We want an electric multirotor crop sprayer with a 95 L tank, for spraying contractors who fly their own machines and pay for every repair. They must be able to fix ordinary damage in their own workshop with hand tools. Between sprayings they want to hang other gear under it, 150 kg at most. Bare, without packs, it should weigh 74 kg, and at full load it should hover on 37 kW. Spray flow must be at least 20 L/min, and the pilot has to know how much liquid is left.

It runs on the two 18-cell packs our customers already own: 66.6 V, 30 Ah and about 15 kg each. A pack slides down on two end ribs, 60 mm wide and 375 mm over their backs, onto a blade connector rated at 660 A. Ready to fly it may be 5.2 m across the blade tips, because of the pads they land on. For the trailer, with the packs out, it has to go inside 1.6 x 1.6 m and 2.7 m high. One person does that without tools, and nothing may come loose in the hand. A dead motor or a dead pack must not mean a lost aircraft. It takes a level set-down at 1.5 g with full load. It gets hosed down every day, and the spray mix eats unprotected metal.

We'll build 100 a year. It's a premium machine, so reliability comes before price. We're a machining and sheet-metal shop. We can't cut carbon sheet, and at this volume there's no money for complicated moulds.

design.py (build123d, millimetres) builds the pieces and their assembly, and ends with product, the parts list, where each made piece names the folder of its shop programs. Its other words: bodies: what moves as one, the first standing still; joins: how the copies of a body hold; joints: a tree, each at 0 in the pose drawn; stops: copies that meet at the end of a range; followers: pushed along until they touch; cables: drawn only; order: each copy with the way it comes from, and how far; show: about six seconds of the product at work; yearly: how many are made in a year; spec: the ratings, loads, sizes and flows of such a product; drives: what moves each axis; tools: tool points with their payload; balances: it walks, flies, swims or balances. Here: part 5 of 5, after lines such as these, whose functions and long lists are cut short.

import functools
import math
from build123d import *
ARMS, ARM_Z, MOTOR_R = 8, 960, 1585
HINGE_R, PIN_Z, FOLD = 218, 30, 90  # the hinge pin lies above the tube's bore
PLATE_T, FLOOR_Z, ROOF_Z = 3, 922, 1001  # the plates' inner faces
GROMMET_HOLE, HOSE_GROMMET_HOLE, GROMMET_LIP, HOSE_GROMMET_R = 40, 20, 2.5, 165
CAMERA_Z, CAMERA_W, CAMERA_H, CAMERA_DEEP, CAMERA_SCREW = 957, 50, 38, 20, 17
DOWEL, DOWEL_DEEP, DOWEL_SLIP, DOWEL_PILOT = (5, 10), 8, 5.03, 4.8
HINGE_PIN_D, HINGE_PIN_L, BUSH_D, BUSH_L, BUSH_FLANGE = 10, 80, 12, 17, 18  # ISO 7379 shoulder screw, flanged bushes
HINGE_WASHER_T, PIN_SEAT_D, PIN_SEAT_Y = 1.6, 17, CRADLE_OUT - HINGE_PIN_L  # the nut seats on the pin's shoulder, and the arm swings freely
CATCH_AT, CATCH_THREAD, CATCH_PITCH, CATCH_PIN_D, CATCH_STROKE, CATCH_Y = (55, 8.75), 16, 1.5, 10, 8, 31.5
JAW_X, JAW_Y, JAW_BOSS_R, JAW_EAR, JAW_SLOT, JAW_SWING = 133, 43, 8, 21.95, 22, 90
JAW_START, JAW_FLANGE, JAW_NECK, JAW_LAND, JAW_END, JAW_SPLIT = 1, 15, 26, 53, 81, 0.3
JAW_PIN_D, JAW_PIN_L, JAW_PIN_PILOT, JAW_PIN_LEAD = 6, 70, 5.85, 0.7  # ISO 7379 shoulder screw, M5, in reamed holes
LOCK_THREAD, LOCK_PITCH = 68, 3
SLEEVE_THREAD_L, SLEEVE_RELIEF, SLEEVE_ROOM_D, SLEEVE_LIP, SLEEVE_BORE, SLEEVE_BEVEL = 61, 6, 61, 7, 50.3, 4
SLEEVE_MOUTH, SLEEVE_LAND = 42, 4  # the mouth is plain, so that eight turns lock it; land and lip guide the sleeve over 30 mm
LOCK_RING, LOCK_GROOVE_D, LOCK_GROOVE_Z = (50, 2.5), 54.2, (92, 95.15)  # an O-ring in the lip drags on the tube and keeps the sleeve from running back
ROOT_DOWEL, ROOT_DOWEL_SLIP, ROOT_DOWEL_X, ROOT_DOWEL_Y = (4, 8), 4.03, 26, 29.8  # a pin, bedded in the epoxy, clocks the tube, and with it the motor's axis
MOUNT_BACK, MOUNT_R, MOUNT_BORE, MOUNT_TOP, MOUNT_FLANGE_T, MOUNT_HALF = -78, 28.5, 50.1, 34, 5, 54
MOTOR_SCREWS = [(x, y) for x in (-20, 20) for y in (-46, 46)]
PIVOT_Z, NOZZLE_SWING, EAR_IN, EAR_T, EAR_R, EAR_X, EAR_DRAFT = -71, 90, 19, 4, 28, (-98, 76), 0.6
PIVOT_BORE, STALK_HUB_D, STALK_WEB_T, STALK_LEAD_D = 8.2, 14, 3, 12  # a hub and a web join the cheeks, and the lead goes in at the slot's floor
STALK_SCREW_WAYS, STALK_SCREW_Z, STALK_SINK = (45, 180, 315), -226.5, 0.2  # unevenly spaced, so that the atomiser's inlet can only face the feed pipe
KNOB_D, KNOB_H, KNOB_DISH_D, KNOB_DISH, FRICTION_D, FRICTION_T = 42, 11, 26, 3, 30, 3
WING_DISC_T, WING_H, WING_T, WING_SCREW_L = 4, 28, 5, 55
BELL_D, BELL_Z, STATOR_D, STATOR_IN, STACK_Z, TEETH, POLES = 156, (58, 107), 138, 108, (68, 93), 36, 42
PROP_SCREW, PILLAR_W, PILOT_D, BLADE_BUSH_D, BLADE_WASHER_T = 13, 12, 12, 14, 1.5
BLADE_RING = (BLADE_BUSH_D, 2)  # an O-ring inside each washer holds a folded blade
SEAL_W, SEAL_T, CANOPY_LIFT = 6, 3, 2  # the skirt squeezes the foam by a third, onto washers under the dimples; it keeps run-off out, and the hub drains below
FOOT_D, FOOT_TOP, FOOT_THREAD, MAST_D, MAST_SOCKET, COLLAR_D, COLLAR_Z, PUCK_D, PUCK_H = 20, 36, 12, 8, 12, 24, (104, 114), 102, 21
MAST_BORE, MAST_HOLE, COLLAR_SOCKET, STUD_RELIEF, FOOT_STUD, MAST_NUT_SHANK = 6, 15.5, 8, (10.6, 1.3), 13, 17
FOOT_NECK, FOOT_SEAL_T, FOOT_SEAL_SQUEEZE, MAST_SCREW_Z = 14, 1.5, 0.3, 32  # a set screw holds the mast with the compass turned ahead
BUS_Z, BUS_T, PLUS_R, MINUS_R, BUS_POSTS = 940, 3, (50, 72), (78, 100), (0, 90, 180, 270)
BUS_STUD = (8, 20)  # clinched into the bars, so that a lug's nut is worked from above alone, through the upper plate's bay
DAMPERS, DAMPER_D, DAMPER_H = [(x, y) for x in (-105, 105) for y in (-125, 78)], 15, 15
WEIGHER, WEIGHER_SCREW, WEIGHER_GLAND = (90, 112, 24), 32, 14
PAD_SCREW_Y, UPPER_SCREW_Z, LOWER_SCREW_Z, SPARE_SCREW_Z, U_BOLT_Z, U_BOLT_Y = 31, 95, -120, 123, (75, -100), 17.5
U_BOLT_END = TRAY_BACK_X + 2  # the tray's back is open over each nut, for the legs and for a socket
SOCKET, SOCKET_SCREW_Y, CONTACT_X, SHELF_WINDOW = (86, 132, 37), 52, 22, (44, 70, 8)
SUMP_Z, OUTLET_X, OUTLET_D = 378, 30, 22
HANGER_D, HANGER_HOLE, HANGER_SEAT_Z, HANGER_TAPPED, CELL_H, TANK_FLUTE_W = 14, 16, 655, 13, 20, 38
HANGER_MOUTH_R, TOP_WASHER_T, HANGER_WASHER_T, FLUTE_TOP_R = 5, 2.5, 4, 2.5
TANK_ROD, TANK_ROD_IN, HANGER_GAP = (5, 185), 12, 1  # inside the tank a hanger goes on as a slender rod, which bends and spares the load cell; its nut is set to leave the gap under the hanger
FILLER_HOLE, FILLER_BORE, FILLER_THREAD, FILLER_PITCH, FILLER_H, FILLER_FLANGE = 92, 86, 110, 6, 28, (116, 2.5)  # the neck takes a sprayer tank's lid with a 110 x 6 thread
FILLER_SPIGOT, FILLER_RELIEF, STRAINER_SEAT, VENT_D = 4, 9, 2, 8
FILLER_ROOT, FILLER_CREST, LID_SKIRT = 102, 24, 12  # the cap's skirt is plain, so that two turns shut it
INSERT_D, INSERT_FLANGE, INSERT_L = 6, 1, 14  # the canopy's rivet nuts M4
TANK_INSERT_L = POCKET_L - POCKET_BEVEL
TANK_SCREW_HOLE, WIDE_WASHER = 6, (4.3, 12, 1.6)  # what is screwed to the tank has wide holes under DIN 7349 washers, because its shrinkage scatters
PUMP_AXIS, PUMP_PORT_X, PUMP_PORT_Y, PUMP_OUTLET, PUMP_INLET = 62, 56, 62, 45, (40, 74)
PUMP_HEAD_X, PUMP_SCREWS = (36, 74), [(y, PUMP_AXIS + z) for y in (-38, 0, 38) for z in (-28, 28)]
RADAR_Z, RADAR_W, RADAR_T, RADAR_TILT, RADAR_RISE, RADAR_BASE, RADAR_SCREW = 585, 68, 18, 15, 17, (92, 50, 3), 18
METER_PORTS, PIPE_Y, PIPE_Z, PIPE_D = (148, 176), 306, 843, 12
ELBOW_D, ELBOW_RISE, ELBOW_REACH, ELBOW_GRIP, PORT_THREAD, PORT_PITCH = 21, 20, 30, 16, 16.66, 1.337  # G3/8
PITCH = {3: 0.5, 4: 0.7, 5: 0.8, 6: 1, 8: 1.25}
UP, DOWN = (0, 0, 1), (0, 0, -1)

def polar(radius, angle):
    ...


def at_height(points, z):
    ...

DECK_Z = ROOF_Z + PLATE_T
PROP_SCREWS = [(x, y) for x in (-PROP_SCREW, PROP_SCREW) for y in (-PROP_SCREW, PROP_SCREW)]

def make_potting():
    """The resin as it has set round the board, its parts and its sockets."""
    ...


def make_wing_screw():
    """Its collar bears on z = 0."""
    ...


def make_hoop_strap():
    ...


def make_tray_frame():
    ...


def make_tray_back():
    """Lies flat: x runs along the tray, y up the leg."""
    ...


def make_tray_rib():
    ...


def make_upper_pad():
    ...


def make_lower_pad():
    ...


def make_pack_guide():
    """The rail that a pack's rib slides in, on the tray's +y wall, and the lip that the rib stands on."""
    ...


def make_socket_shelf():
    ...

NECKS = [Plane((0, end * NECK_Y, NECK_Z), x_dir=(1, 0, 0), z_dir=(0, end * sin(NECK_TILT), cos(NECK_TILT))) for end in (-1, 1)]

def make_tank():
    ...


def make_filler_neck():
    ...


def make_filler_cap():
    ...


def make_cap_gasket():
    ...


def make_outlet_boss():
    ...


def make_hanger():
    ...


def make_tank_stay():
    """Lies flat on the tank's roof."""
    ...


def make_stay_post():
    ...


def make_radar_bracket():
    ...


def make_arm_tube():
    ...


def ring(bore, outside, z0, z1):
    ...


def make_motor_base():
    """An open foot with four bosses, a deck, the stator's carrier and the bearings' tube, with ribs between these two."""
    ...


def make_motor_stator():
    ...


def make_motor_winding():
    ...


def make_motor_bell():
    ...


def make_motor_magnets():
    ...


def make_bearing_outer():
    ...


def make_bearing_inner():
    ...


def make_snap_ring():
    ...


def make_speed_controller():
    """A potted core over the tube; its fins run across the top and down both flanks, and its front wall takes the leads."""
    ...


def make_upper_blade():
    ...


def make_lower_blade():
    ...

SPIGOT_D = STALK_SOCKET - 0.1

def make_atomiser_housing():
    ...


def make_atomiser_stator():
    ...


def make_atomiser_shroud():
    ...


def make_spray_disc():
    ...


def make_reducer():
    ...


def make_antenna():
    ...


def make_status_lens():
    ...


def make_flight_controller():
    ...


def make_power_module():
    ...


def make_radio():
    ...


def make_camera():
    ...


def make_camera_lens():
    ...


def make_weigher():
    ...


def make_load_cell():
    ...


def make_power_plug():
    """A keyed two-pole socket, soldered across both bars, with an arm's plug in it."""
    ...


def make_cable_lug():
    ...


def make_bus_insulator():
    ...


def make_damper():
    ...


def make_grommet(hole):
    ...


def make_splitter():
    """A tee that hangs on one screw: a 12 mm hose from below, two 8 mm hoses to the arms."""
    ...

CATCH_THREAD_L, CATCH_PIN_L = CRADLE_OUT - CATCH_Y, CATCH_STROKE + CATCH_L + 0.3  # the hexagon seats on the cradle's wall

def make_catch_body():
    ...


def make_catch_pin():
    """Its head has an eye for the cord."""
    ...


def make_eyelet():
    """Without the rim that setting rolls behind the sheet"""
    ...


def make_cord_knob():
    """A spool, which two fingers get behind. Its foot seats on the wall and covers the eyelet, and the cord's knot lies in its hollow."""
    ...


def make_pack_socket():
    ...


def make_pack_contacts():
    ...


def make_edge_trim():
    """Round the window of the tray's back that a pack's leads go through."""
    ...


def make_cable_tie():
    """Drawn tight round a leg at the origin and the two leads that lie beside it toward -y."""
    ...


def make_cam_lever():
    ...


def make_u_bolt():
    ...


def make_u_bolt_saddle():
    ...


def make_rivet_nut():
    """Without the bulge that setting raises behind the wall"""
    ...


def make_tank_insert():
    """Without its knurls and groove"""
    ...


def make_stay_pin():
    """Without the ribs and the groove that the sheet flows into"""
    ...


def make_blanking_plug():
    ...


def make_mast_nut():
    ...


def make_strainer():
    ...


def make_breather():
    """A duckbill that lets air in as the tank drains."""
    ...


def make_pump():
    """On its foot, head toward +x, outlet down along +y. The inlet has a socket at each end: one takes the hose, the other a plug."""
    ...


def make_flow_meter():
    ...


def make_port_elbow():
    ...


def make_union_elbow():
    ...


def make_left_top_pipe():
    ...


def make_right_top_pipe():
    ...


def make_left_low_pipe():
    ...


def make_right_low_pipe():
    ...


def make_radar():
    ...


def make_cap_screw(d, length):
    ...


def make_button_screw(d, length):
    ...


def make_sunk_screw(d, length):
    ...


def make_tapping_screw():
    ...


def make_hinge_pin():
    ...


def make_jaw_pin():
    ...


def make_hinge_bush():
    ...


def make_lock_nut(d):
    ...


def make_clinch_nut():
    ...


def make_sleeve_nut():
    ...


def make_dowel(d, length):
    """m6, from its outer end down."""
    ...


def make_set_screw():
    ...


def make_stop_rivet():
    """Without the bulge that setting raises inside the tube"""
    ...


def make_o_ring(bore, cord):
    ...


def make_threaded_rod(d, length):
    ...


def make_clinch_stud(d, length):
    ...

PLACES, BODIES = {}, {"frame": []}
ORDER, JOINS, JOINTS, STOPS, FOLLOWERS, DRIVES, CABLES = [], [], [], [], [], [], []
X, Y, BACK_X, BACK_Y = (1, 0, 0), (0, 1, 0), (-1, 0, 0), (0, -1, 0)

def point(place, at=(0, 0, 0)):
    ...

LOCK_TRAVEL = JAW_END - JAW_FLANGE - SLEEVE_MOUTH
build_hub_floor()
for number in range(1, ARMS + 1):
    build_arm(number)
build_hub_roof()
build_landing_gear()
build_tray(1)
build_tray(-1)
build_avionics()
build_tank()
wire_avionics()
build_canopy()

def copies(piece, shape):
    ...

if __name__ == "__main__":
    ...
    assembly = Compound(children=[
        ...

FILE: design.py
        *copies("Hoop strap", make_hoop_strap()),  # Hoop strap
        *copies("Tray frame", make_tray_frame()),  # Tray frame
        *copies("Tray back", make_tray_back()),  # Tray back
        *copies("Tray rib", make_tray_rib()),  # Tray rib
        *copies("Pack guide", make_pack_guide()),  # Pack guide
        *copies("Socket shelf", make_socket_shelf()),  # Socket shelf
        *copies("Upper tray pad", make_upper_pad()),  # Upper tray pad
        *copies("Lower tray pad", make_lower_pad()),  # Lower tray pad
        *copies("Tank", make_tank()),  # Tank
        *copies("Filler neck", make_filler_neck()),  # Filler neck
        *copies("Filler cap", make_filler_cap()),  # Filler cap
        *copies("Cap gasket", make_cap_gasket()),  # Cap gasket
        *copies("Outlet boss", make_outlet_boss()),  # Outlet boss
        *copies("Hanger", make_hanger()),  # Hanger
        *copies("Tank stay", make_tank_stay()),  # Tank stay
        *copies("Stay post", make_stay_post()),  # Stay post
        *copies("Radar bracket", make_radar_bracket()),  # Radar bracket
        *copies("Arm tube", make_arm_tube()),  # Arm tube
        *copies("Motor base", make_motor_base()),  # Motor base
        *copies("Motor stator", make_motor_stator()),  # Motor stator
        *copies("Motor winding", make_motor_winding()),  # Motor winding
        *copies("Motor bell", make_motor_bell()),  # Motor bell
        *copies("Motor magnets", make_motor_magnets()),  # Motor magnets
        *copies("Motor bearing outer ring", make_bearing_outer()),  # Motor bearing outer ring
        *copies("Motor bearing inner ring", make_bearing_inner()),  # Motor bearing inner ring
        *copies("Motor snap ring", make_snap_ring()),  # Motor snap ring
        *copies("Speed controller", make_speed_controller()),  # Speed controller
        *copies("Upper blade", make_upper_blade()),  # Upper blade
        *copies("Lower blade", make_lower_blade()),  # Lower blade
        *copies("Blade washer", ring(19.5, 38, 0, BLADE_WASHER_T)),  # Blade washer
        *copies("Atomiser housing", make_atomiser_housing()),  # Atomiser housing
        *copies("Atomiser stator", make_atomiser_stator()),  # Atomiser stator
        *copies("Atomiser shroud", make_atomiser_shroud()),  # Atomiser shroud
        *copies("Spray disc", make_spray_disc()),  # Spray disc
        *copies("Friction washer", ring(PIVOT_BORE, FRICTION_D, 0, FRICTION_T)),  # Friction washer
        *copies("Satellite antenna", make_antenna()),  # Satellite antenna
        *copies("Status light lens", make_status_lens()),  # Status light lens
        *copies("Mast seal", ring(FOOT_NECK, FOOT_D, 0, FOOT_SEAL_T)),  # Mast seal
        *copies("Hose reducer", make_reducer()),  # Hose reducer
        *copies("Breather valve", make_breather()),  # Breather valve
        *copies("Edge trim", make_edge_trim()),  # Edge trim
        *copies("Cable tie", make_cable_tie()),  # Cable tie
        *copies("Stop rivet", make_stop_rivet()),  # Stop rivet
        *copies("Sleeve nut M5", make_sleeve_nut()),  # Sleeve nut M5
        *copies("Hinge washer", ring(8.4, 16, 0, HINGE_WASHER_T)),  # Hinge washer
        *copies("Fold catch", make_catch_body()),  # Fold catch
        *copies("Fold catch pin", make_catch_pin()),  # Fold catch pin
        *copies("Cord eyelet", make_eyelet()),  # Cord eyelet
        *copies("Cord knob", make_cord_knob()),  # Cord knob
        *copies("Cradle dowel", make_dowel(*DOWEL)),  # Cradle dowel
        *copies("Root dowel", make_dowel(*ROOT_DOWEL)),  # Root dowel
        *copies("Flight controller", make_flight_controller()),  # Flight controller
        *copies("Power module", make_power_module()),  # Power module
        *copies("Radio", make_radio()),  # Radio
        *copies("Camera", make_camera()),  # Camera
        *copies("Camera lens", make_camera_lens()),  # Camera lens
        *copies("Weighing module", make_weigher()),  # Weighing module
        *copies("Load cell", make_load_cell()),  # Load cell
        *copies("Power plug", make_power_plug()),  # Power plug
        *copies("Cable lug", make_cable_lug()),  # Cable lug
        *copies("Bus insulator", make_bus_insulator()),  # Bus insulator
        *copies("Damper", make_damper()),  # Damper
        *copies("Potting", make_potting()),  # Potting
        *copies("Grommet", make_grommet(GROMMET_HOLE)),  # Grommet
        *copies("Hose grommet", make_grommet(HOSE_GROMMET_HOLE)),  # Hose grommet
        *copies("Hose splitter", make_splitter()),  # Hose splitter
        *copies("Pack socket", make_pack_socket()),  # Pack socket
        *copies("Pack contacts", make_pack_contacts()),  # Pack contacts
        *copies("Cam lever", make_cam_lever()),  # Cam lever
        *copies("U-bolt", make_u_bolt()),  # U-bolt
        *copies("U-bolt saddle", make_u_bolt_saddle()),  # U-bolt saddle
        *copies("Rivet nut M4", make_rivet_nut()),  # Rivet nut M4
        *copies("Tank insert", make_tank_insert()),  # Tank insert
        *copies("Stay pin", make_stay_pin()),  # Stay pin
        *copies("Mast nut", make_mast_nut()),  # Mast nut
        *copies("Canopy washer", ring(4.3, 12, 0, CANOPY_LIFT - INSERT_FLANGE)),  # Canopy washer
        *copies("Strainer", make_strainer()),  # Strainer
        *copies("Pump", make_pump()),  # Pump

        *copies("Blanking plug", make_blanking_plug()),  # Blanking plug
        *copies("Flow meter", make_flow_meter()),  # Flow meter
        *copies("Port elbow", make_port_elbow()),  # Port elbow
        *copies("Union elbow", make_union_elbow()),  # Union elbow
        *copies("Left top pipe", make_left_top_pipe()),  # Left top pipe
        *copies("Right top pipe", make_right_top_pipe()),  # Right top pipe
        *copies("Left low pipe", make_left_low_pipe()),  # Left low pipe
        *copies("Right low pipe", make_right_low_pipe()),  # Right low pipe
        *copies("Radar", make_radar()),  # Radar
        *copies("Jaw pin", make_jaw_pin()),  # Jaw pin
        *copies("Hinge pin", make_hinge_pin()),  # Hinge pin
        *copies("Hinge bush", make_hinge_bush()),  # Hinge bush
        *copies("Shoulder washer", ring(10.5, 44, 0, TOP_WASHER_T)),  # Shoulder washer
        *copies("Hanger washer", ring(5.3, 32, 0, HANGER_WASHER_T)),  # Hanger washer
        *copies("Screw M3x6", make_button_screw(3, 6)),  # Screw M3x6
        *copies("Screw M3x8", make_button_screw(3, 8)),  # Screw M3x8
        *copies("Screw M4x6", make_button_screw(4, 6)),  # Screw M4x6
        *copies("Screw M4x8", make_button_screw(4, 8)),  # Screw M4x8
        *copies("Screw M4x10", make_button_screw(4, 10)),  # Screw M4x10
        *copies("Screw M4x12", make_button_screw(4, 12)),  # Screw M4x12
        *copies("Screw M5x8", make_button_screw(5, 8)),  # Screw M5x8
        *copies("Screw M5x10", make_button_screw(5, 10)),  # Screw M5x10
        *copies("Screw M5x16", make_button_screw(5, 16)),  # Screw M5x16
        *copies("Screw M5x30", make_button_screw(5, 30)),  # Screw M5x30
        *copies("Screw M8x12", make_button_screw(8, 12)),  # Screw M8x12
        *copies("Sunk screw M3x8", make_sunk_screw(3, 8)),  # Sunk screw M3x8
        *copies("Cap screw M5x16", make_cap_screw(5, 16)),  # Cap screw M5x16
        *copies("Cap screw M5x30", make_cap_screw(5, 30)),  # Cap screw M5x30
        *copies("Cap screw M6x16", make_cap_screw(6, 16)),  # Cap screw M6x16
        *copies("Hub screw M5x12", make_button_screw(5, 12)),  # Hub screw M5x12
        *copies("Sunk screw M6x45", make_sunk_screw(6, 45)),  # Sunk screw M6x45
        *copies("Sunk screw M8x35", make_sunk_screw(8, 35)),  # Sunk screw M8x35
        *copies("Set screw M3x3", make_set_screw()),  # Set screw M3x3
        *copies("Clinch nut M4", make_clinch_nut()),  # Clinch nut M4
        *copies("Lock O-ring", make_o_ring(*LOCK_RING)),  # Lock O-ring
        *copies("Blade O-ring", make_o_ring(*BLADE_RING)),  # Blade O-ring
        *copies("Tapping screw", make_tapping_screw()),  # Tapping screw
        *copies("Wing screw", make_wing_screw()),  # Wing screw
        *copies("Wide washer M4", ring(*WIDE_WASHER[:2], 0, WIDE_WASHER[2])),  # Wide washer M4
        *copies("Tank rod", make_threaded_rod(*TANK_ROD)),  # Tank rod
        *copies("Bus stud", make_clinch_stud(*BUS_STUD)),  # Bus stud
        *copies("Lock nut M4", make_lock_nut(4)),  # Lock nut M4
        *copies("Lock nut M5", make_lock_nut(5)),  # Lock nut M5
        *copies("Lock nut M8", make_lock_nut(8)),  # Lock nut M8
    ])


AL_7075, AL_6061, AL_5052, NYLON = "aluminium 7075-T6", "aluminium 6061-T6", "aluminium 5052-H32", "PA6-GF30"
BLACK, GLOSS, DARK, SILVER = "#242424 paint", "#141414 paint", "#555555 paint", "#a4a6a8 paint"
BLACK_ANODISED, DARK_ANODISED, GREY_ANODISED = "#242424 anodised aluminium", "#555555 anodised aluminium", "#707070 anodised aluminium"
SILVER_ANODISED = "#a4a6a8 anodised aluminium"
BLACK_PLASTIC, NATURAL, CARBON, BLADE = "#242424 plastic", "#c6c6c6 plastic", "#383634 plastic", "#2a2a2a plastic"
CLASS_10_9, BLACK_10_9 = "zinc steel", "blackened steel"  # class 10.9 in silver and in black zinc flake
MOTOR = "brushless outrunner motor 13825, 45 KV, 18S, 10 kW peak, 36 slots and 42 poles, on two 6004-2RS bearings, with drain holes"
ATOMISER = "centrifugal atomiser with brushless motor in an anodised case, 36 to 80 V, 5 A, 14000 rpm, 6 L/min"
ANTENNA, CAMERA = "satellite antenna with compass and status light, 12 V 1 W", "pilot's camera 12 V 2 W, IP67"
SOCKET_NAME = "anti-spark blade socket for an 18S smart pack, 75.6 V 660 A: six 110 A blades a pole, two gold-plated enable pins and a CAN pair"
CATCH = "index plunger M16x1.5 for thin walls, with an eye for a cord, hardened 10 mm pin, travel 8, 10 to 30 N, stainless"


def made(folder, material, finish, **more):
    return {"folder": folder, "material": material, "finish": finish, **more}


def bought(name, material, finish, grams, **more):
    return {"bought": name, "material": material, "finish": finish, "grams": grams, **more}


def bores(d, mouths, depth, way=UP, pitch=None, male=False):
    return [{"male": male, "d": d, "pitch": pitch or PITCH[d], "from": list(at), "to": list(Vector(at) + Vector(way) * depth)} for at in mouths]


def studs(d, roots, length, pitch=None):
    return bores(d, roots, length, DOWN, pitch, True)


def each(name, value, arms=range(1, ARMS + 1)):
    return {name.format(n): value for n in arms}


NOZZLE_ARMS = range(2, ARMS + 1, 2)
JAW_THREADS = bores(LOCK_THREAD, [(JAW_NECK, 0, 0)], JAW_END - JAW_NECK, X, LOCK_PITCH, True)

product = {
    "name": "S-H300 agricultural spraying octocopter",
    "yearly": 100,
    "pieces": {
        "Lower plate": made("lower_plate", AL_7075, GREY_ANODISED),
        "Upper plate": made("upper_plate", AL_7075, BLACK_ANODISED),
        "Side cover": made("side_cover", AL_5052, DARK),
        "Front cover": made("front_cover", AL_5052, SILVER),
        "Gear girder": made("gear_girder", AL_6061, DARK_ANODISED),
        "Hub spacer": made("hub_spacer", AL_6061, SILVER_ANODISED),
        "Cradle": made("cradle", AL_7075, BLACK_ANODISED),
        "Lock jaw": made("jaw", AL_7075, BLACK_ANODISED, threads=JAW_THREADS),
        "Mating jaw": made("mating_jaw", AL_7075, BLACK_ANODISED, threads=JAW_THREADS),
        "Canopy": made("canopy", "ASA", "#a4a6a8 plastic"),
        "Canopy seal": made("canopy_seal", "foam", "black foam"),
        "Mast foot": made("mast_foot", AL_6061, SILVER_ANODISED, threads=studs(FOOT_THREAD, [(0, 0, 0)], FOOT_STUD, pitch=1)),
        "Mast": made("mast", AL_6061, BLACK_ANODISED),
        "Mast collar": made("mast_collar", AL_6061, SILVER_ANODISED),
        "Plus bar": made("plus_bar", "copper", "#a02818 paint"),
        "Minus bar": made("minus_bar", "copper", BLACK),
        "Avionics deck": made("avionics_deck", AL_5052, SILVER_ANODISED),
        "Hub board": made("hub_board", "FR4", "green"),
        "Board tray": made("board_tray", "PA12", BLACK_PLASTIC),
        "Root": made("root", AL_7075, BLACK_ANODISED),
        "Lock sleeve": made("sleeve", AL_6061, BLACK_ANODISED, threads=bores(LOCK_THREAD, [(0, 0, SLEEVE_MOUTH)], SLEEVE_THREAD_L - SLEEVE_MOUTH, pitch=LOCK_PITCH)),
        "Motor mount": made("motor_mount", AL_6061, BLACK_ANODISED),
        "Upper pod shell": made("upper_shell", NYLON, BLACK_PLASTIC),
        "Lower pod shell": made("lower_shell", NYLON, BLACK_PLASTIC),
        "Pod cap": made("pod_cap", NYLON, BLACK_PLASTIC),
        "Nozzle bracket": made("nozzle_bracket", NYLON, BLACK_PLASTIC),
        "Nozzle stalk": made("stalk", NYLON, BLACK_PLASTIC),
        "Nozzle knob": made("nozzle_knob", AL_6061, BLACK_ANODISED),
        "Feed pipe": made("feed_pipe", "stainless steel 304", "stainless steel"),
        "Blade hub": made("blade_hub", AL_7075, BLACK_ANODISED),
        "Blade bridge": made("blade_bridge", AL_7075, BLACK_ANODISED),
        "Blade bush": made("blade_bush", "stainless steel 303", "stainless steel"),
        "Leg hoop": made("hoop", AL_6061, GLOSS),
        "Brace": made("brace", AL_6061, GLOSS),
        "Skid": made("skid", AL_6061, GLOSS),
        "Tee": made("tee", AL_6061, SILVER_ANODISED),
        "Skid cap": made("skid_cap", "rubber EPDM", "#303030 rubber"),
        "Hoop saddle": made("hoop_saddle", AL_6061, BLACK_ANODISED),
        "Hoop strap": made("hoop_strap", AL_6061, BLACK_ANODISED),
        "Tray frame": made("tray_frame", AL_5052, BLACK),
        "Tray back": made("tray_back", AL_5052, BLACK),
        "Tray rib": made("tray_rib", AL_5052, BLACK),
        "Pack guide": made("pack_guide", AL_5052, BLACK),
        "Socket shelf": made("socket_shelf", AL_5052, BLACK),
        "Upper tray pad": made("upper_pad", AL_6061, DARK_ANODISED),
        "Lower tray pad": made("lower_pad", AL_6061, DARK_ANODISED),
        "Tank": made("tank", "HDPE", NATURAL),
        "Filler neck": made("filler_neck", "HDPE", NATURAL, threads=studs(FILLER_THREAD, [(0, 0, FILLER_H)], FILLER_H - FILLER_FLANGE[1] - FILLER_RELIEF, pitch=FILLER_PITCH)),
        "Cap gasket": made("cap_gasket", "rubber FKM", "black rubber"),
        "Outlet boss": made("outlet_boss", "HDPE", NATURAL),
        "Hanger": made("hanger", AL_6061, SILVER_ANODISED),
        "Tank stay": made("tank_stay", AL_5052, SILVER_ANODISED),
        "Stay post": made("stay_post", AL_6061, SILVER_ANODISED),
        "Radar bracket": made("radar_bracket", "PA12", NATURAL),
        "Arm tube": bought("roll-wrapped carbon tube 50 x 45, cut, its ends ground to h9, and drilled in one jig", "carbon laminate", CARBON, 800),
        "Motor base": bought(MOTOR, "aluminium", BLACK, 240, threads=bores(6, at_height(MOTOR_SCREWS, MOUNT_TOP), 14)),
        "Motor stator": bought(MOTOR, "laminated silicon steel", "steel", 520),
        "Motor winding": bought(MOTOR, "copper", "copper", 400),
        "Motor bell": bought(MOTOR, "aluminium", BLACK, 330, threads=bores(6, at_height(PROP_SCREWS, BELL_Z[1]), 11, DOWN)),
        "Motor magnets": bought(MOTOR, "steel ring with neodymium magnets", "nickel", 390),
        "Motor bearing outer ring": bought(MOTOR, "bearing steel", "steel", 45),
        "Motor bearing inner ring": bought(MOTOR, "bearing steel", "steel", 24),
        "Motor snap ring": bought(MOTOR, "spring steel", "blackened steel", 2),
        "Speed controller": bought("potted field-oriented speed controller 18S, 200 A peak, opto-isolated throttle input, keyed phase sockets, fused 5 A nozzle outlet", "aluminium and potting", DARK, 330),
        "Upper blade": bought("folding carbon propeller blade for 58 in, anticlockwise", "carbon laminate", BLADE, 220),
        "Lower blade": bought("folding carbon propeller blade for 58 in, clockwise", "carbon laminate", BLADE, 220),
        "Blade washer": bought("PTFE thrust washer 19.5 x 38 x 1.5", "PTFE", BLACK_PLASTIC, 3),
        "Atomiser housing": bought(ATOMISER, "PA6", BLACK_PLASTIC, 90, threads=[bores(3, [(*polar(SPIGOT_D / 2, way), STALK_SCREW_Z)], 6, (*polar(-1, way), 0))[0] for way in STALK_SCREW_WAYS]),
        "Atomiser stator": bought(ATOMISER, "aluminium", SILVER_ANODISED, 190),
        "Atomiser shroud": bought(ATOMISER, "PA6", BLACK_PLASTIC, 50),
        "Spray disc": bought(ATOMISER, "PA6", BLACK_PLASTIC, 95),
        "Friction washer": bought("EPDM washer 8 x 30", "rubber", "black rubber", 2),
        "Satellite antenna": bought(ANTENNA, "ABS", BLACK_PLASTIC, 80, threads=bores(FOOT_THREAD, [(0, 0, COLLAR_Z[1])], 9, pitch=1)),
        "Status light lens": bought(ANTENNA, "PC", "#e8391c plastic", 10),
        "Mast seal": bought("EPDM sealing washer 14 x 20 x 1.5", "rubber EPDM", "black rubber", 0.3),
        "Hose reducer": bought("push-in reducing union, 10 to 8 mm tube", "acetal", BLACK_PLASTIC, 6),
        "Filler cap": bought("moulded screw lid for sprayer tanks, 118 across, thread 110 x 6, with an 8 mm vent hole", "PP", "#b4c424 plastic", 60,
                             threads=bores(FILLER_THREAD, [(0, 0, LID_SKIRT)], FILLER_CREST - LID_SKIRT, pitch=FILLER_PITCH)),
        "Breather valve": bought("duckbill breather valve for an 8 mm hole, 3 mm wall", "rubber FKM", "#a8b828 rubber", 1),
        "Edge trim": bought("rubber edge trim, U for 2.5 mm sheet, cut to length", "rubber EPDM", "black rubber", 7),
        "Cable tie": bought("cable tie 4.8 x 250, black UV-stabilised nylon, 220 N", "PA66", BLACK_PLASTIC, 1.75, flexible=True),
        "Stop rivet": bought("stainless blind rivet 4 x 8, dome, grip 2.5 to 4.5", "stainless steel", "stainless steel", 1.3),
        "Sleeve nut M5": bought("sleeve nut M5 x 15, flat head 14, hexagon socket 4, stainless", "stainless steel", "stainless steel", 4.8, threads=bores(5, [(0, 0, -15)], 12.3)),
        "Hinge washer": {"bought": "ISO7089 M8", "finish": "stainless steel"},
        "Fold catch": bought(CATCH, "stainless steel", "stainless steel", 30, threads=studs(CATCH_THREAD, [(0, 0, CATCH_THREAD_L)], CATCH_THREAD_L, pitch=CATCH_PITCH)),
        "Fold catch pin": bought(CATCH, "stainless steel", "stainless steel", 28),
        "Cord eyelet": bought("eyelet 4 mm, rim 7.5, stainless", "stainless steel", "stainless steel", 0.3),
        "Cord knob": bought("spool-shaped cord pull 16 mm, for 2 mm braided cord", "PA6", BLACK_PLASTIC, 2),
        "Cradle dowel": bought("dowel pin ISO 8734 5 m6 x 10, hardened stainless", "stainless steel", "stainless steel", 1.5),
        "Root dowel": bought("dowel pin ISO 8734 4 m6 x 8, hardened stainless", "stainless steel", "stainless steel", 0.8),
        "Flight controller": bought("agricultural flight controller 12 V 5 W, triple IMU, barometer, two supply inputs, nine pulse outputs, two CAN buses, IP67", "aluminium", DARK, 190),
        "Power module": bought("power module 18S, 800 W in all, with three separate 12 V converters (2 A, 2 A and 3 A) and two fused 72 V 5 A pump outlets, IP67", "aluminium", DARK, 160),
        "Radio": bought("control and video radio 12 V 6 W, 2.4 GHz, with aerials in its case", "ABS", "#555555 plastic", 60),
        "Camera": bought(CAMERA, "aluminium", "#383838 paint", 50, threads=bores(3, [(-CAMERA_SCREW, 0, 0), (CAMERA_SCREW, 0, 0)], 8)),
        "Camera lens": bought(CAMERA, "glass", "#101828 plastic", 1),
        "Weighing module": bought("eight-channel load cell amplifier 12 V 1 W, CAN, IP67", "ABS", "#383838 plastic", 140, threads=bores(4, [(-WEIGHER_SCREW, 0, 0), (WEIGHER_SCREW, 0, 0)], 10, DOWN)),
        "Load cell": bought("in-line load cell 200 kg, compensated for bending, M8 both ends, 12 mm flats", "stainless steel", "stainless steel", 24, threads=[*bores(8, [(0, 0, 0)], 10, DOWN), *studs(8, [(0, 0, -CELL_H)], 10)]),
        "Power plug": bought("keyed two-pole anti-spark connector 180 A steady, 8 mm contacts, mated pair", "brass", "#d8a818 plastic", 34),
        "Cable lug": bought("cranked cable lug 70 mm2, M8, with adhesive heat-shrink sleeve and stud cap", "copper", "tin", 40),
        "Bus insulator": bought("standoff insulator 14 x 18, M4 both ends, 600 V", "polyester", "#a02818 plastic", 7, threads=[*bores(4, [(0, 0, BUS_Z - FLOOR_Z)], 7, DOWN), *bores(4, [(0, 0, 0)], 7)]),
        "Damper": bought("anti-vibration buffer mount 15 x 15 M4, two studs 10 mm", "steel and elastomer", BLACK_PLASTIC, 8.2, threads=studs(4, [(0, 0, DAMPER_H + 10), (0, 0, 0)], 10)),
        "Potting": bought("clear two-part polyurethane potting resin", "polyurethane resin", "clear", 65),
        "Grommet": bought("rubber grommet for a 40 mm hole, 40 x 32, 3 mm panel", "rubber", "black rubber", 8),
        "Hose grommet": bought("rubber grommet for a 20 mm hole, 20 x 16, 3 mm panel", "rubber", "black rubber", 2),
        "Hose splitter": bought("push-in tee 12 mm to 2 x 8 mm, with check valves and an M5 mounting insert", "acetal", BLACK_PLASTIC, 14, threads=bores(5, [(0, 0, 0)], 8.5, DOWN)),
        "Pack socket": bought(SOCKET_NAME, "PA6", BLACK_PLASTIC, 170, threads=bores(5, [(0, -SOCKET_SCREW_Y, 0), (0, SOCKET_SCREW_Y, 0)], 10)),
        "Pack contacts": bought(SOCKET_NAME, "copper", "silver", 100),
        "Cam lever": bought("quick-release cam lever M5 x 16", "aluminium", BLACK, 18, threads=studs(5, [(0, 0, 0)], 16)),
        "U-bolt": bought("U-bolt M5 for 30 mm tube", "stainless steel", DARK, 17, threads=studs(5, [(x, 0, U_BOLT_END) for x in (-U_BOLT_Y, U_BOLT_Y)], 15)),
        "U-bolt saddle": bought("aluminium tube saddle for an M5 U-bolt, 30 mm", "aluminium", DARK, 9),
        "Rivet nut M4": bought("sealed closed-end rivet nut M4, A4", "stainless steel", "stainless steel", 2, threads=bores(4, [(0, 0, INSERT_FLANGE)], INSERT_L - 1, DOWN)),
        "Tank insert": bought("knurled heat-set insert M4, 8 x 9.5, for polyethylene", "stainless steel", "stainless steel", 3, threads=bores(4, [(0, 0, 0)], TANK_INSERT_L, DOWN)),
        "Stay pin": bought("self-clinching pilot pin 6 x 16, flush head, stainless", "stainless steel", "stainless steel", 3.4),
        "Mast nut": bought("self-clinching nut M12 x 1", "stainless steel", "stainless steel", 11, threads=bores(FOOT_THREAD, [(0, 0, 0)], FOOT_STUD, DOWN, pitch=1)),
        "Canopy washer": bought("nylon washer 4.3 x 12 x 1", "PA6", BLACK_PLASTIC, 0.1),
        "Strainer": bought("filler strainer basket 90, 50 mesh", "PP", NATURAL, 20),
        "Pump": bought("brushless diaphragm pump 72 V 150 W, 12 L/min, CAN, IP67", "aluminium", BLACK_PLASTIC, 800,
                       threads=[*bores(PORT_THREAD, [(PUMP_PORT_X, PUMP_PORT_Y, PUMP_OUTLET)], 12, BACK_Y, PORT_PITCH), *bores(4, [(PUMP_HEAD_X[1], *at) for at in PUMP_SCREWS], 12, BACK_X)]),
        "Blanking plug": bought("blanking plug for a 12 mm push-in socket", "acetal", BLACK_PLASTIC, 3),
        "Flow meter": bought("two-channel electromagnetic flow meter 12 V 1 W, 2 x 15 L/min, CAN", "PP", BLACK_PLASTIC, 260, threads=bores(PORT_THREAD, [(x, PIPE_Y, PIPE_Z - ELBOW_RISE) for x in METER_PORTS], 12, DOWN, PORT_PITCH)),
        "Port elbow": bought("push-in elbow G3/8, 12 mm tube, swivelling", "acetal", "#383838 plastic", 18, threads=studs(PORT_THREAD, [(0, 0, -ELBOW_RISE)], 8, pitch=PORT_PITCH)),
        "Union elbow": bought("push-in union elbow, 12 mm tube", "acetal", "#a0a0a0 plastic", 18),
        "Left top pipe": bought("polyamide tube 12 x 9, cut to length", "PA12", NATURAL, 18),
        "Right top pipe": bought("polyamide tube 12 x 9, cut to length", "PA12", NATURAL, 4),
        "Left low pipe": bought("polyamide tube 12 x 9, cut to length", "PA12", NATURAL, 6),
        "Right low pipe": bought("polyamide tube 12 x 9, cut to length", "PA12", NATURAL, 2),
        "Radar": bought("obstacle radar 24 GHz, 12 V 2 W, CAN, IP67", "PC", "#2a2a2a plastic", 90, threads=bores(3, [(-RADAR_SCREW, 0, 0), (RADAR_SCREW, 0, 0)], 8)),
        "Jaw pin": bought("shoulder screw 6 x 70, M5, ISO 7379, 12.9, zinc flake", "steel", "zinc steel", 19, threads=studs(5, [(0, 0, -JAW_PIN_L)], 9.5)),
        "Hinge pin": bought("shoulder screw 10 x 80, M8, ISO 7379, 12.9, zinc flake", "steel", "zinc steel", 64, threads=studs(8, [(0, 0, -HINGE_PIN_L)], 13)),
        "Hinge bush": bought("flanged plain bush 10 x 12 x 17, flange 18, fibre-filled bearing polymer, 80 MPa", "PA6-GF30", "#555555 plastic", 1),
        "Shoulder washer": bought("penny washer 10.5 x 44 x 2.5, anodised aluminium", "aluminium", SILVER_ANODISED, 10),
        "Hanger washer": bought("heavy washer M5, 5.3 x 32 x 4, anodised aluminium", "aluminium", SILVER_ANODISED, 8),
        "Screw M3x6": {"bought": "ISO7380 M3x6", "finish": "stainless steel"},
        "Screw M3x8": {"bought": "ISO7380 M3x8", "finish": "stainless steel"},
        "Screw M4x6": {"bought": "ISO7380 M4x6", "finish": "stainless steel"},
        "Screw M4x8": {"bought": "ISO7380 M4x8", "finish": "stainless steel"},
        "Screw M4x10": {"bought": "ISO7380 M4x10", "finish": "stainless steel"},
        "Screw M4x12": {"bought": "ISO7380 M4x12", "finish": "stainless steel"},
        "Screw M5x8": {"bought": "ISO7380 M5x8", "finish": "stainless steel"},
        "Screw M5x10": {"bought": "ISO7380 M5x10", "finish": "stainless steel"},
        "Screw M5x16": {"bought": "ISO7380 M5x16", "finish": "stainless steel"},
        "Screw M5x30": {"bought": "ISO7380 M5x30", "finish": "stainless steel"},
        "Screw M8x12": {"bought": "ISO7380 M8x12", "finish": CLASS_10_9},
        "Sunk screw M3x8": {"bought": "ISO10642 M3x8", "finish": "stainless steel"},
        "Cap screw M5x16": {"bought": "ISO4762 M5x16", "finish": "stainless steel"},
        "Cap screw M5x30": {"bought": "ISO4762 M5x30", "finish": "stainless steel"},
        "Cap screw M6x16": {"bought": "ISO4762 M6x16", "finish": "stainless steel"},
        "Hub screw M5x12": {"bought": "ISO7380 M5x12", "finish": CLASS_10_9},
        "Sunk screw M6x45": {"bought": "ISO10642 M6x45", "finish": BLACK_10_9},
        "Sunk screw M8x35": {"bought": "ISO10642 M8x35", "finish": CLASS_10_9},
        "Set screw M3x3": {"bought": "ISO4026 M3x3", "finish": "stainless steel"},
        "Clinch nut M4": {"bought": "CLINCH M4", "finish": "stainless steel"},
        "Lock O-ring": {"bought": "ORING 50x2.5", "finish": "black rubber"},
        "Blade O-ring": {"bought": "ORING 14x2", "finish": "black rubber"},
        "Tapping screw": {"bought": "TAPPING 3.5x16", "finish": "stainless steel"},
        "Wing screw": bought("wing screw M8 x 55 with a 42 mm collar: a stainless stud in an anodised aluminium grip", "aluminium", SILVER_ANODISED, 46, threads=studs(8, [(0, 0, 0)], WING_SCREW_L)),
        "Wide washer M4": bought("heavy washer DIN7349 M4, 12 x 1.6, stainless", "stainless steel", "stainless steel", 1.25),
        "Tank rod": {"bought": "ROD M5x185", "finish": "stainless steel"},
        "Bus stud": {"bought": "STUD M8x20", "finish": "stainless steel"},
        "Lock nut M4": {"bought": "ISO10511 M4", "finish": "stainless steel"},
        "Lock nut M5": {"bought": "ISO7040 M5", "finish": BLACK_10_9},
        "Lock nut M8": {"bought": "ISO7040 M8", "finish": "stainless steel"},
    },
    "bodies": BODIES,
    "joins": JOINS,
    "joints": JOINTS,
    "stops": STOPS,
    "followers": FOLLOWERS,
    "drives": DRIVES,
    "tools": [{"on": "Tank-1", "at": [0, 0, HANGER_SEAT_Z], "payload_kg": 150}],
    "balances": True,
    # Rails
    #   66.6 V (75.6 V full), 560 A in hover at 254 kg, 596 A at 265 kg and 1,305 A peak: two 18S packs, each with its own switch and protection, 653 A each through a 660 A socket, 70 mm2 leads and M8 lugs to the coated bus bars
    #   Enable: each socket ties its two enable pins to its own minus pole, and either tells its pack that it is seated; no loop joins the trays
    #   Packs' CAN: a lead from each socket, through the hub board, to the flight controller's second bus; each pack reports its current, cells, heat and warnings
    #     On the ground a pack stays on only while it hears the other, seated and within 1 V, so an empty tray's blades are dead
    #     Once armed each pack holds itself on, whatever its pins, its lead or the other pack do, until it is disarmed or switched off; on a warning or a silent pack the aircraft lands on the other, up to 596 A through 660
    #   66.6 V, 70 A in hover (20 N m, 1,880 rpm) and 160 A peak (36 N m, 560 N of thrust) to each arm: bus bars, 180 A keyed plug, two 10 mm2 leads, speed controller, three plugged phases, motor (sensorless, no brake)
    #   66.6 V, 5 A to each atomiser: the fused outlet of its pod's controller, nozzle lead with the speed pulse
    #   66.6 V, 2.5 A to each pump: the fused outlets of the power module, pump lead with the CAN pair
    #   12 V, 2 A, twice: two converters of the power module, straight to the flight controller's two inputs; it feeds antenna, radio and, through it, the camera
    #   12 V, 3 A: the third converter, hub board, and a 0.5 A fuse each to the two radars, the flow meter and the weighing module; their leads and the pumps' unplug at the units
    #   Throttle: each controller has a pulse line of its own from the flight controller, through a resistor on the potted hub board, the upper rotors' by one sealed plug and the lower rotors' by another; no motor hangs on a bus or on a rail of that board
    #   Payload CAN, 250 kbit/s: sensors and pumps only, a star with its 60 ohms on the hub board
    #   Load cells: four wires each to the weighing module
    #   Stop: the radio's motor stop disarms the controllers, which also cut off on lost signal; the packs' switches isolate the bus
    "cables": CABLES,
    "order": ORDER,
    "show": [
        {"move": each("fold {}", FOLD), "seconds": 1},
        {"move": each("fold {}", 0), "seconds": 1},
        {"move": each("lock {}.slide", JAW_END + 20), "seconds": 0.3},
        {"move": {**each("gate {}a", JAW_SWING), **each("gate {}b", JAW_SWING)}, "seconds": 0.4},
        {"move": each("lock {}.slide", LOCK_TRAVEL), "seconds": 0.3},
        {"move": {**each("lock {}.slide", 0), **each("lock {}.turn", 360 * LOCK_TRAVEL / LOCK_PITCH)}, "seconds": 0.6},
        {"move": {**each("spread {}a", 90), **each("spread {}b", 90), **each("swing {}", NOZZLE_SWING, NOZZLE_ARMS)}, "seconds": 0.8},
        {"move": {**each("rotor {}", 1440), **each("spray {}", 2880, NOZZLE_ARMS)}, "seconds": 2, "steady": True},
    ],
    "spec": {"size": [None, None, DECK_Z + COLLAR_Z[1] + PUCK_H], "grams": 74000, "volts": 66.6, "watts": 37000,
             "flows": [{"of": "water", "bar": 0.05, "in": point(NECKS[0].location, (0, 0, 10)), "out": [OUTLET_X, 0, SUMP_Z - 5], "bore": 8}]},
}
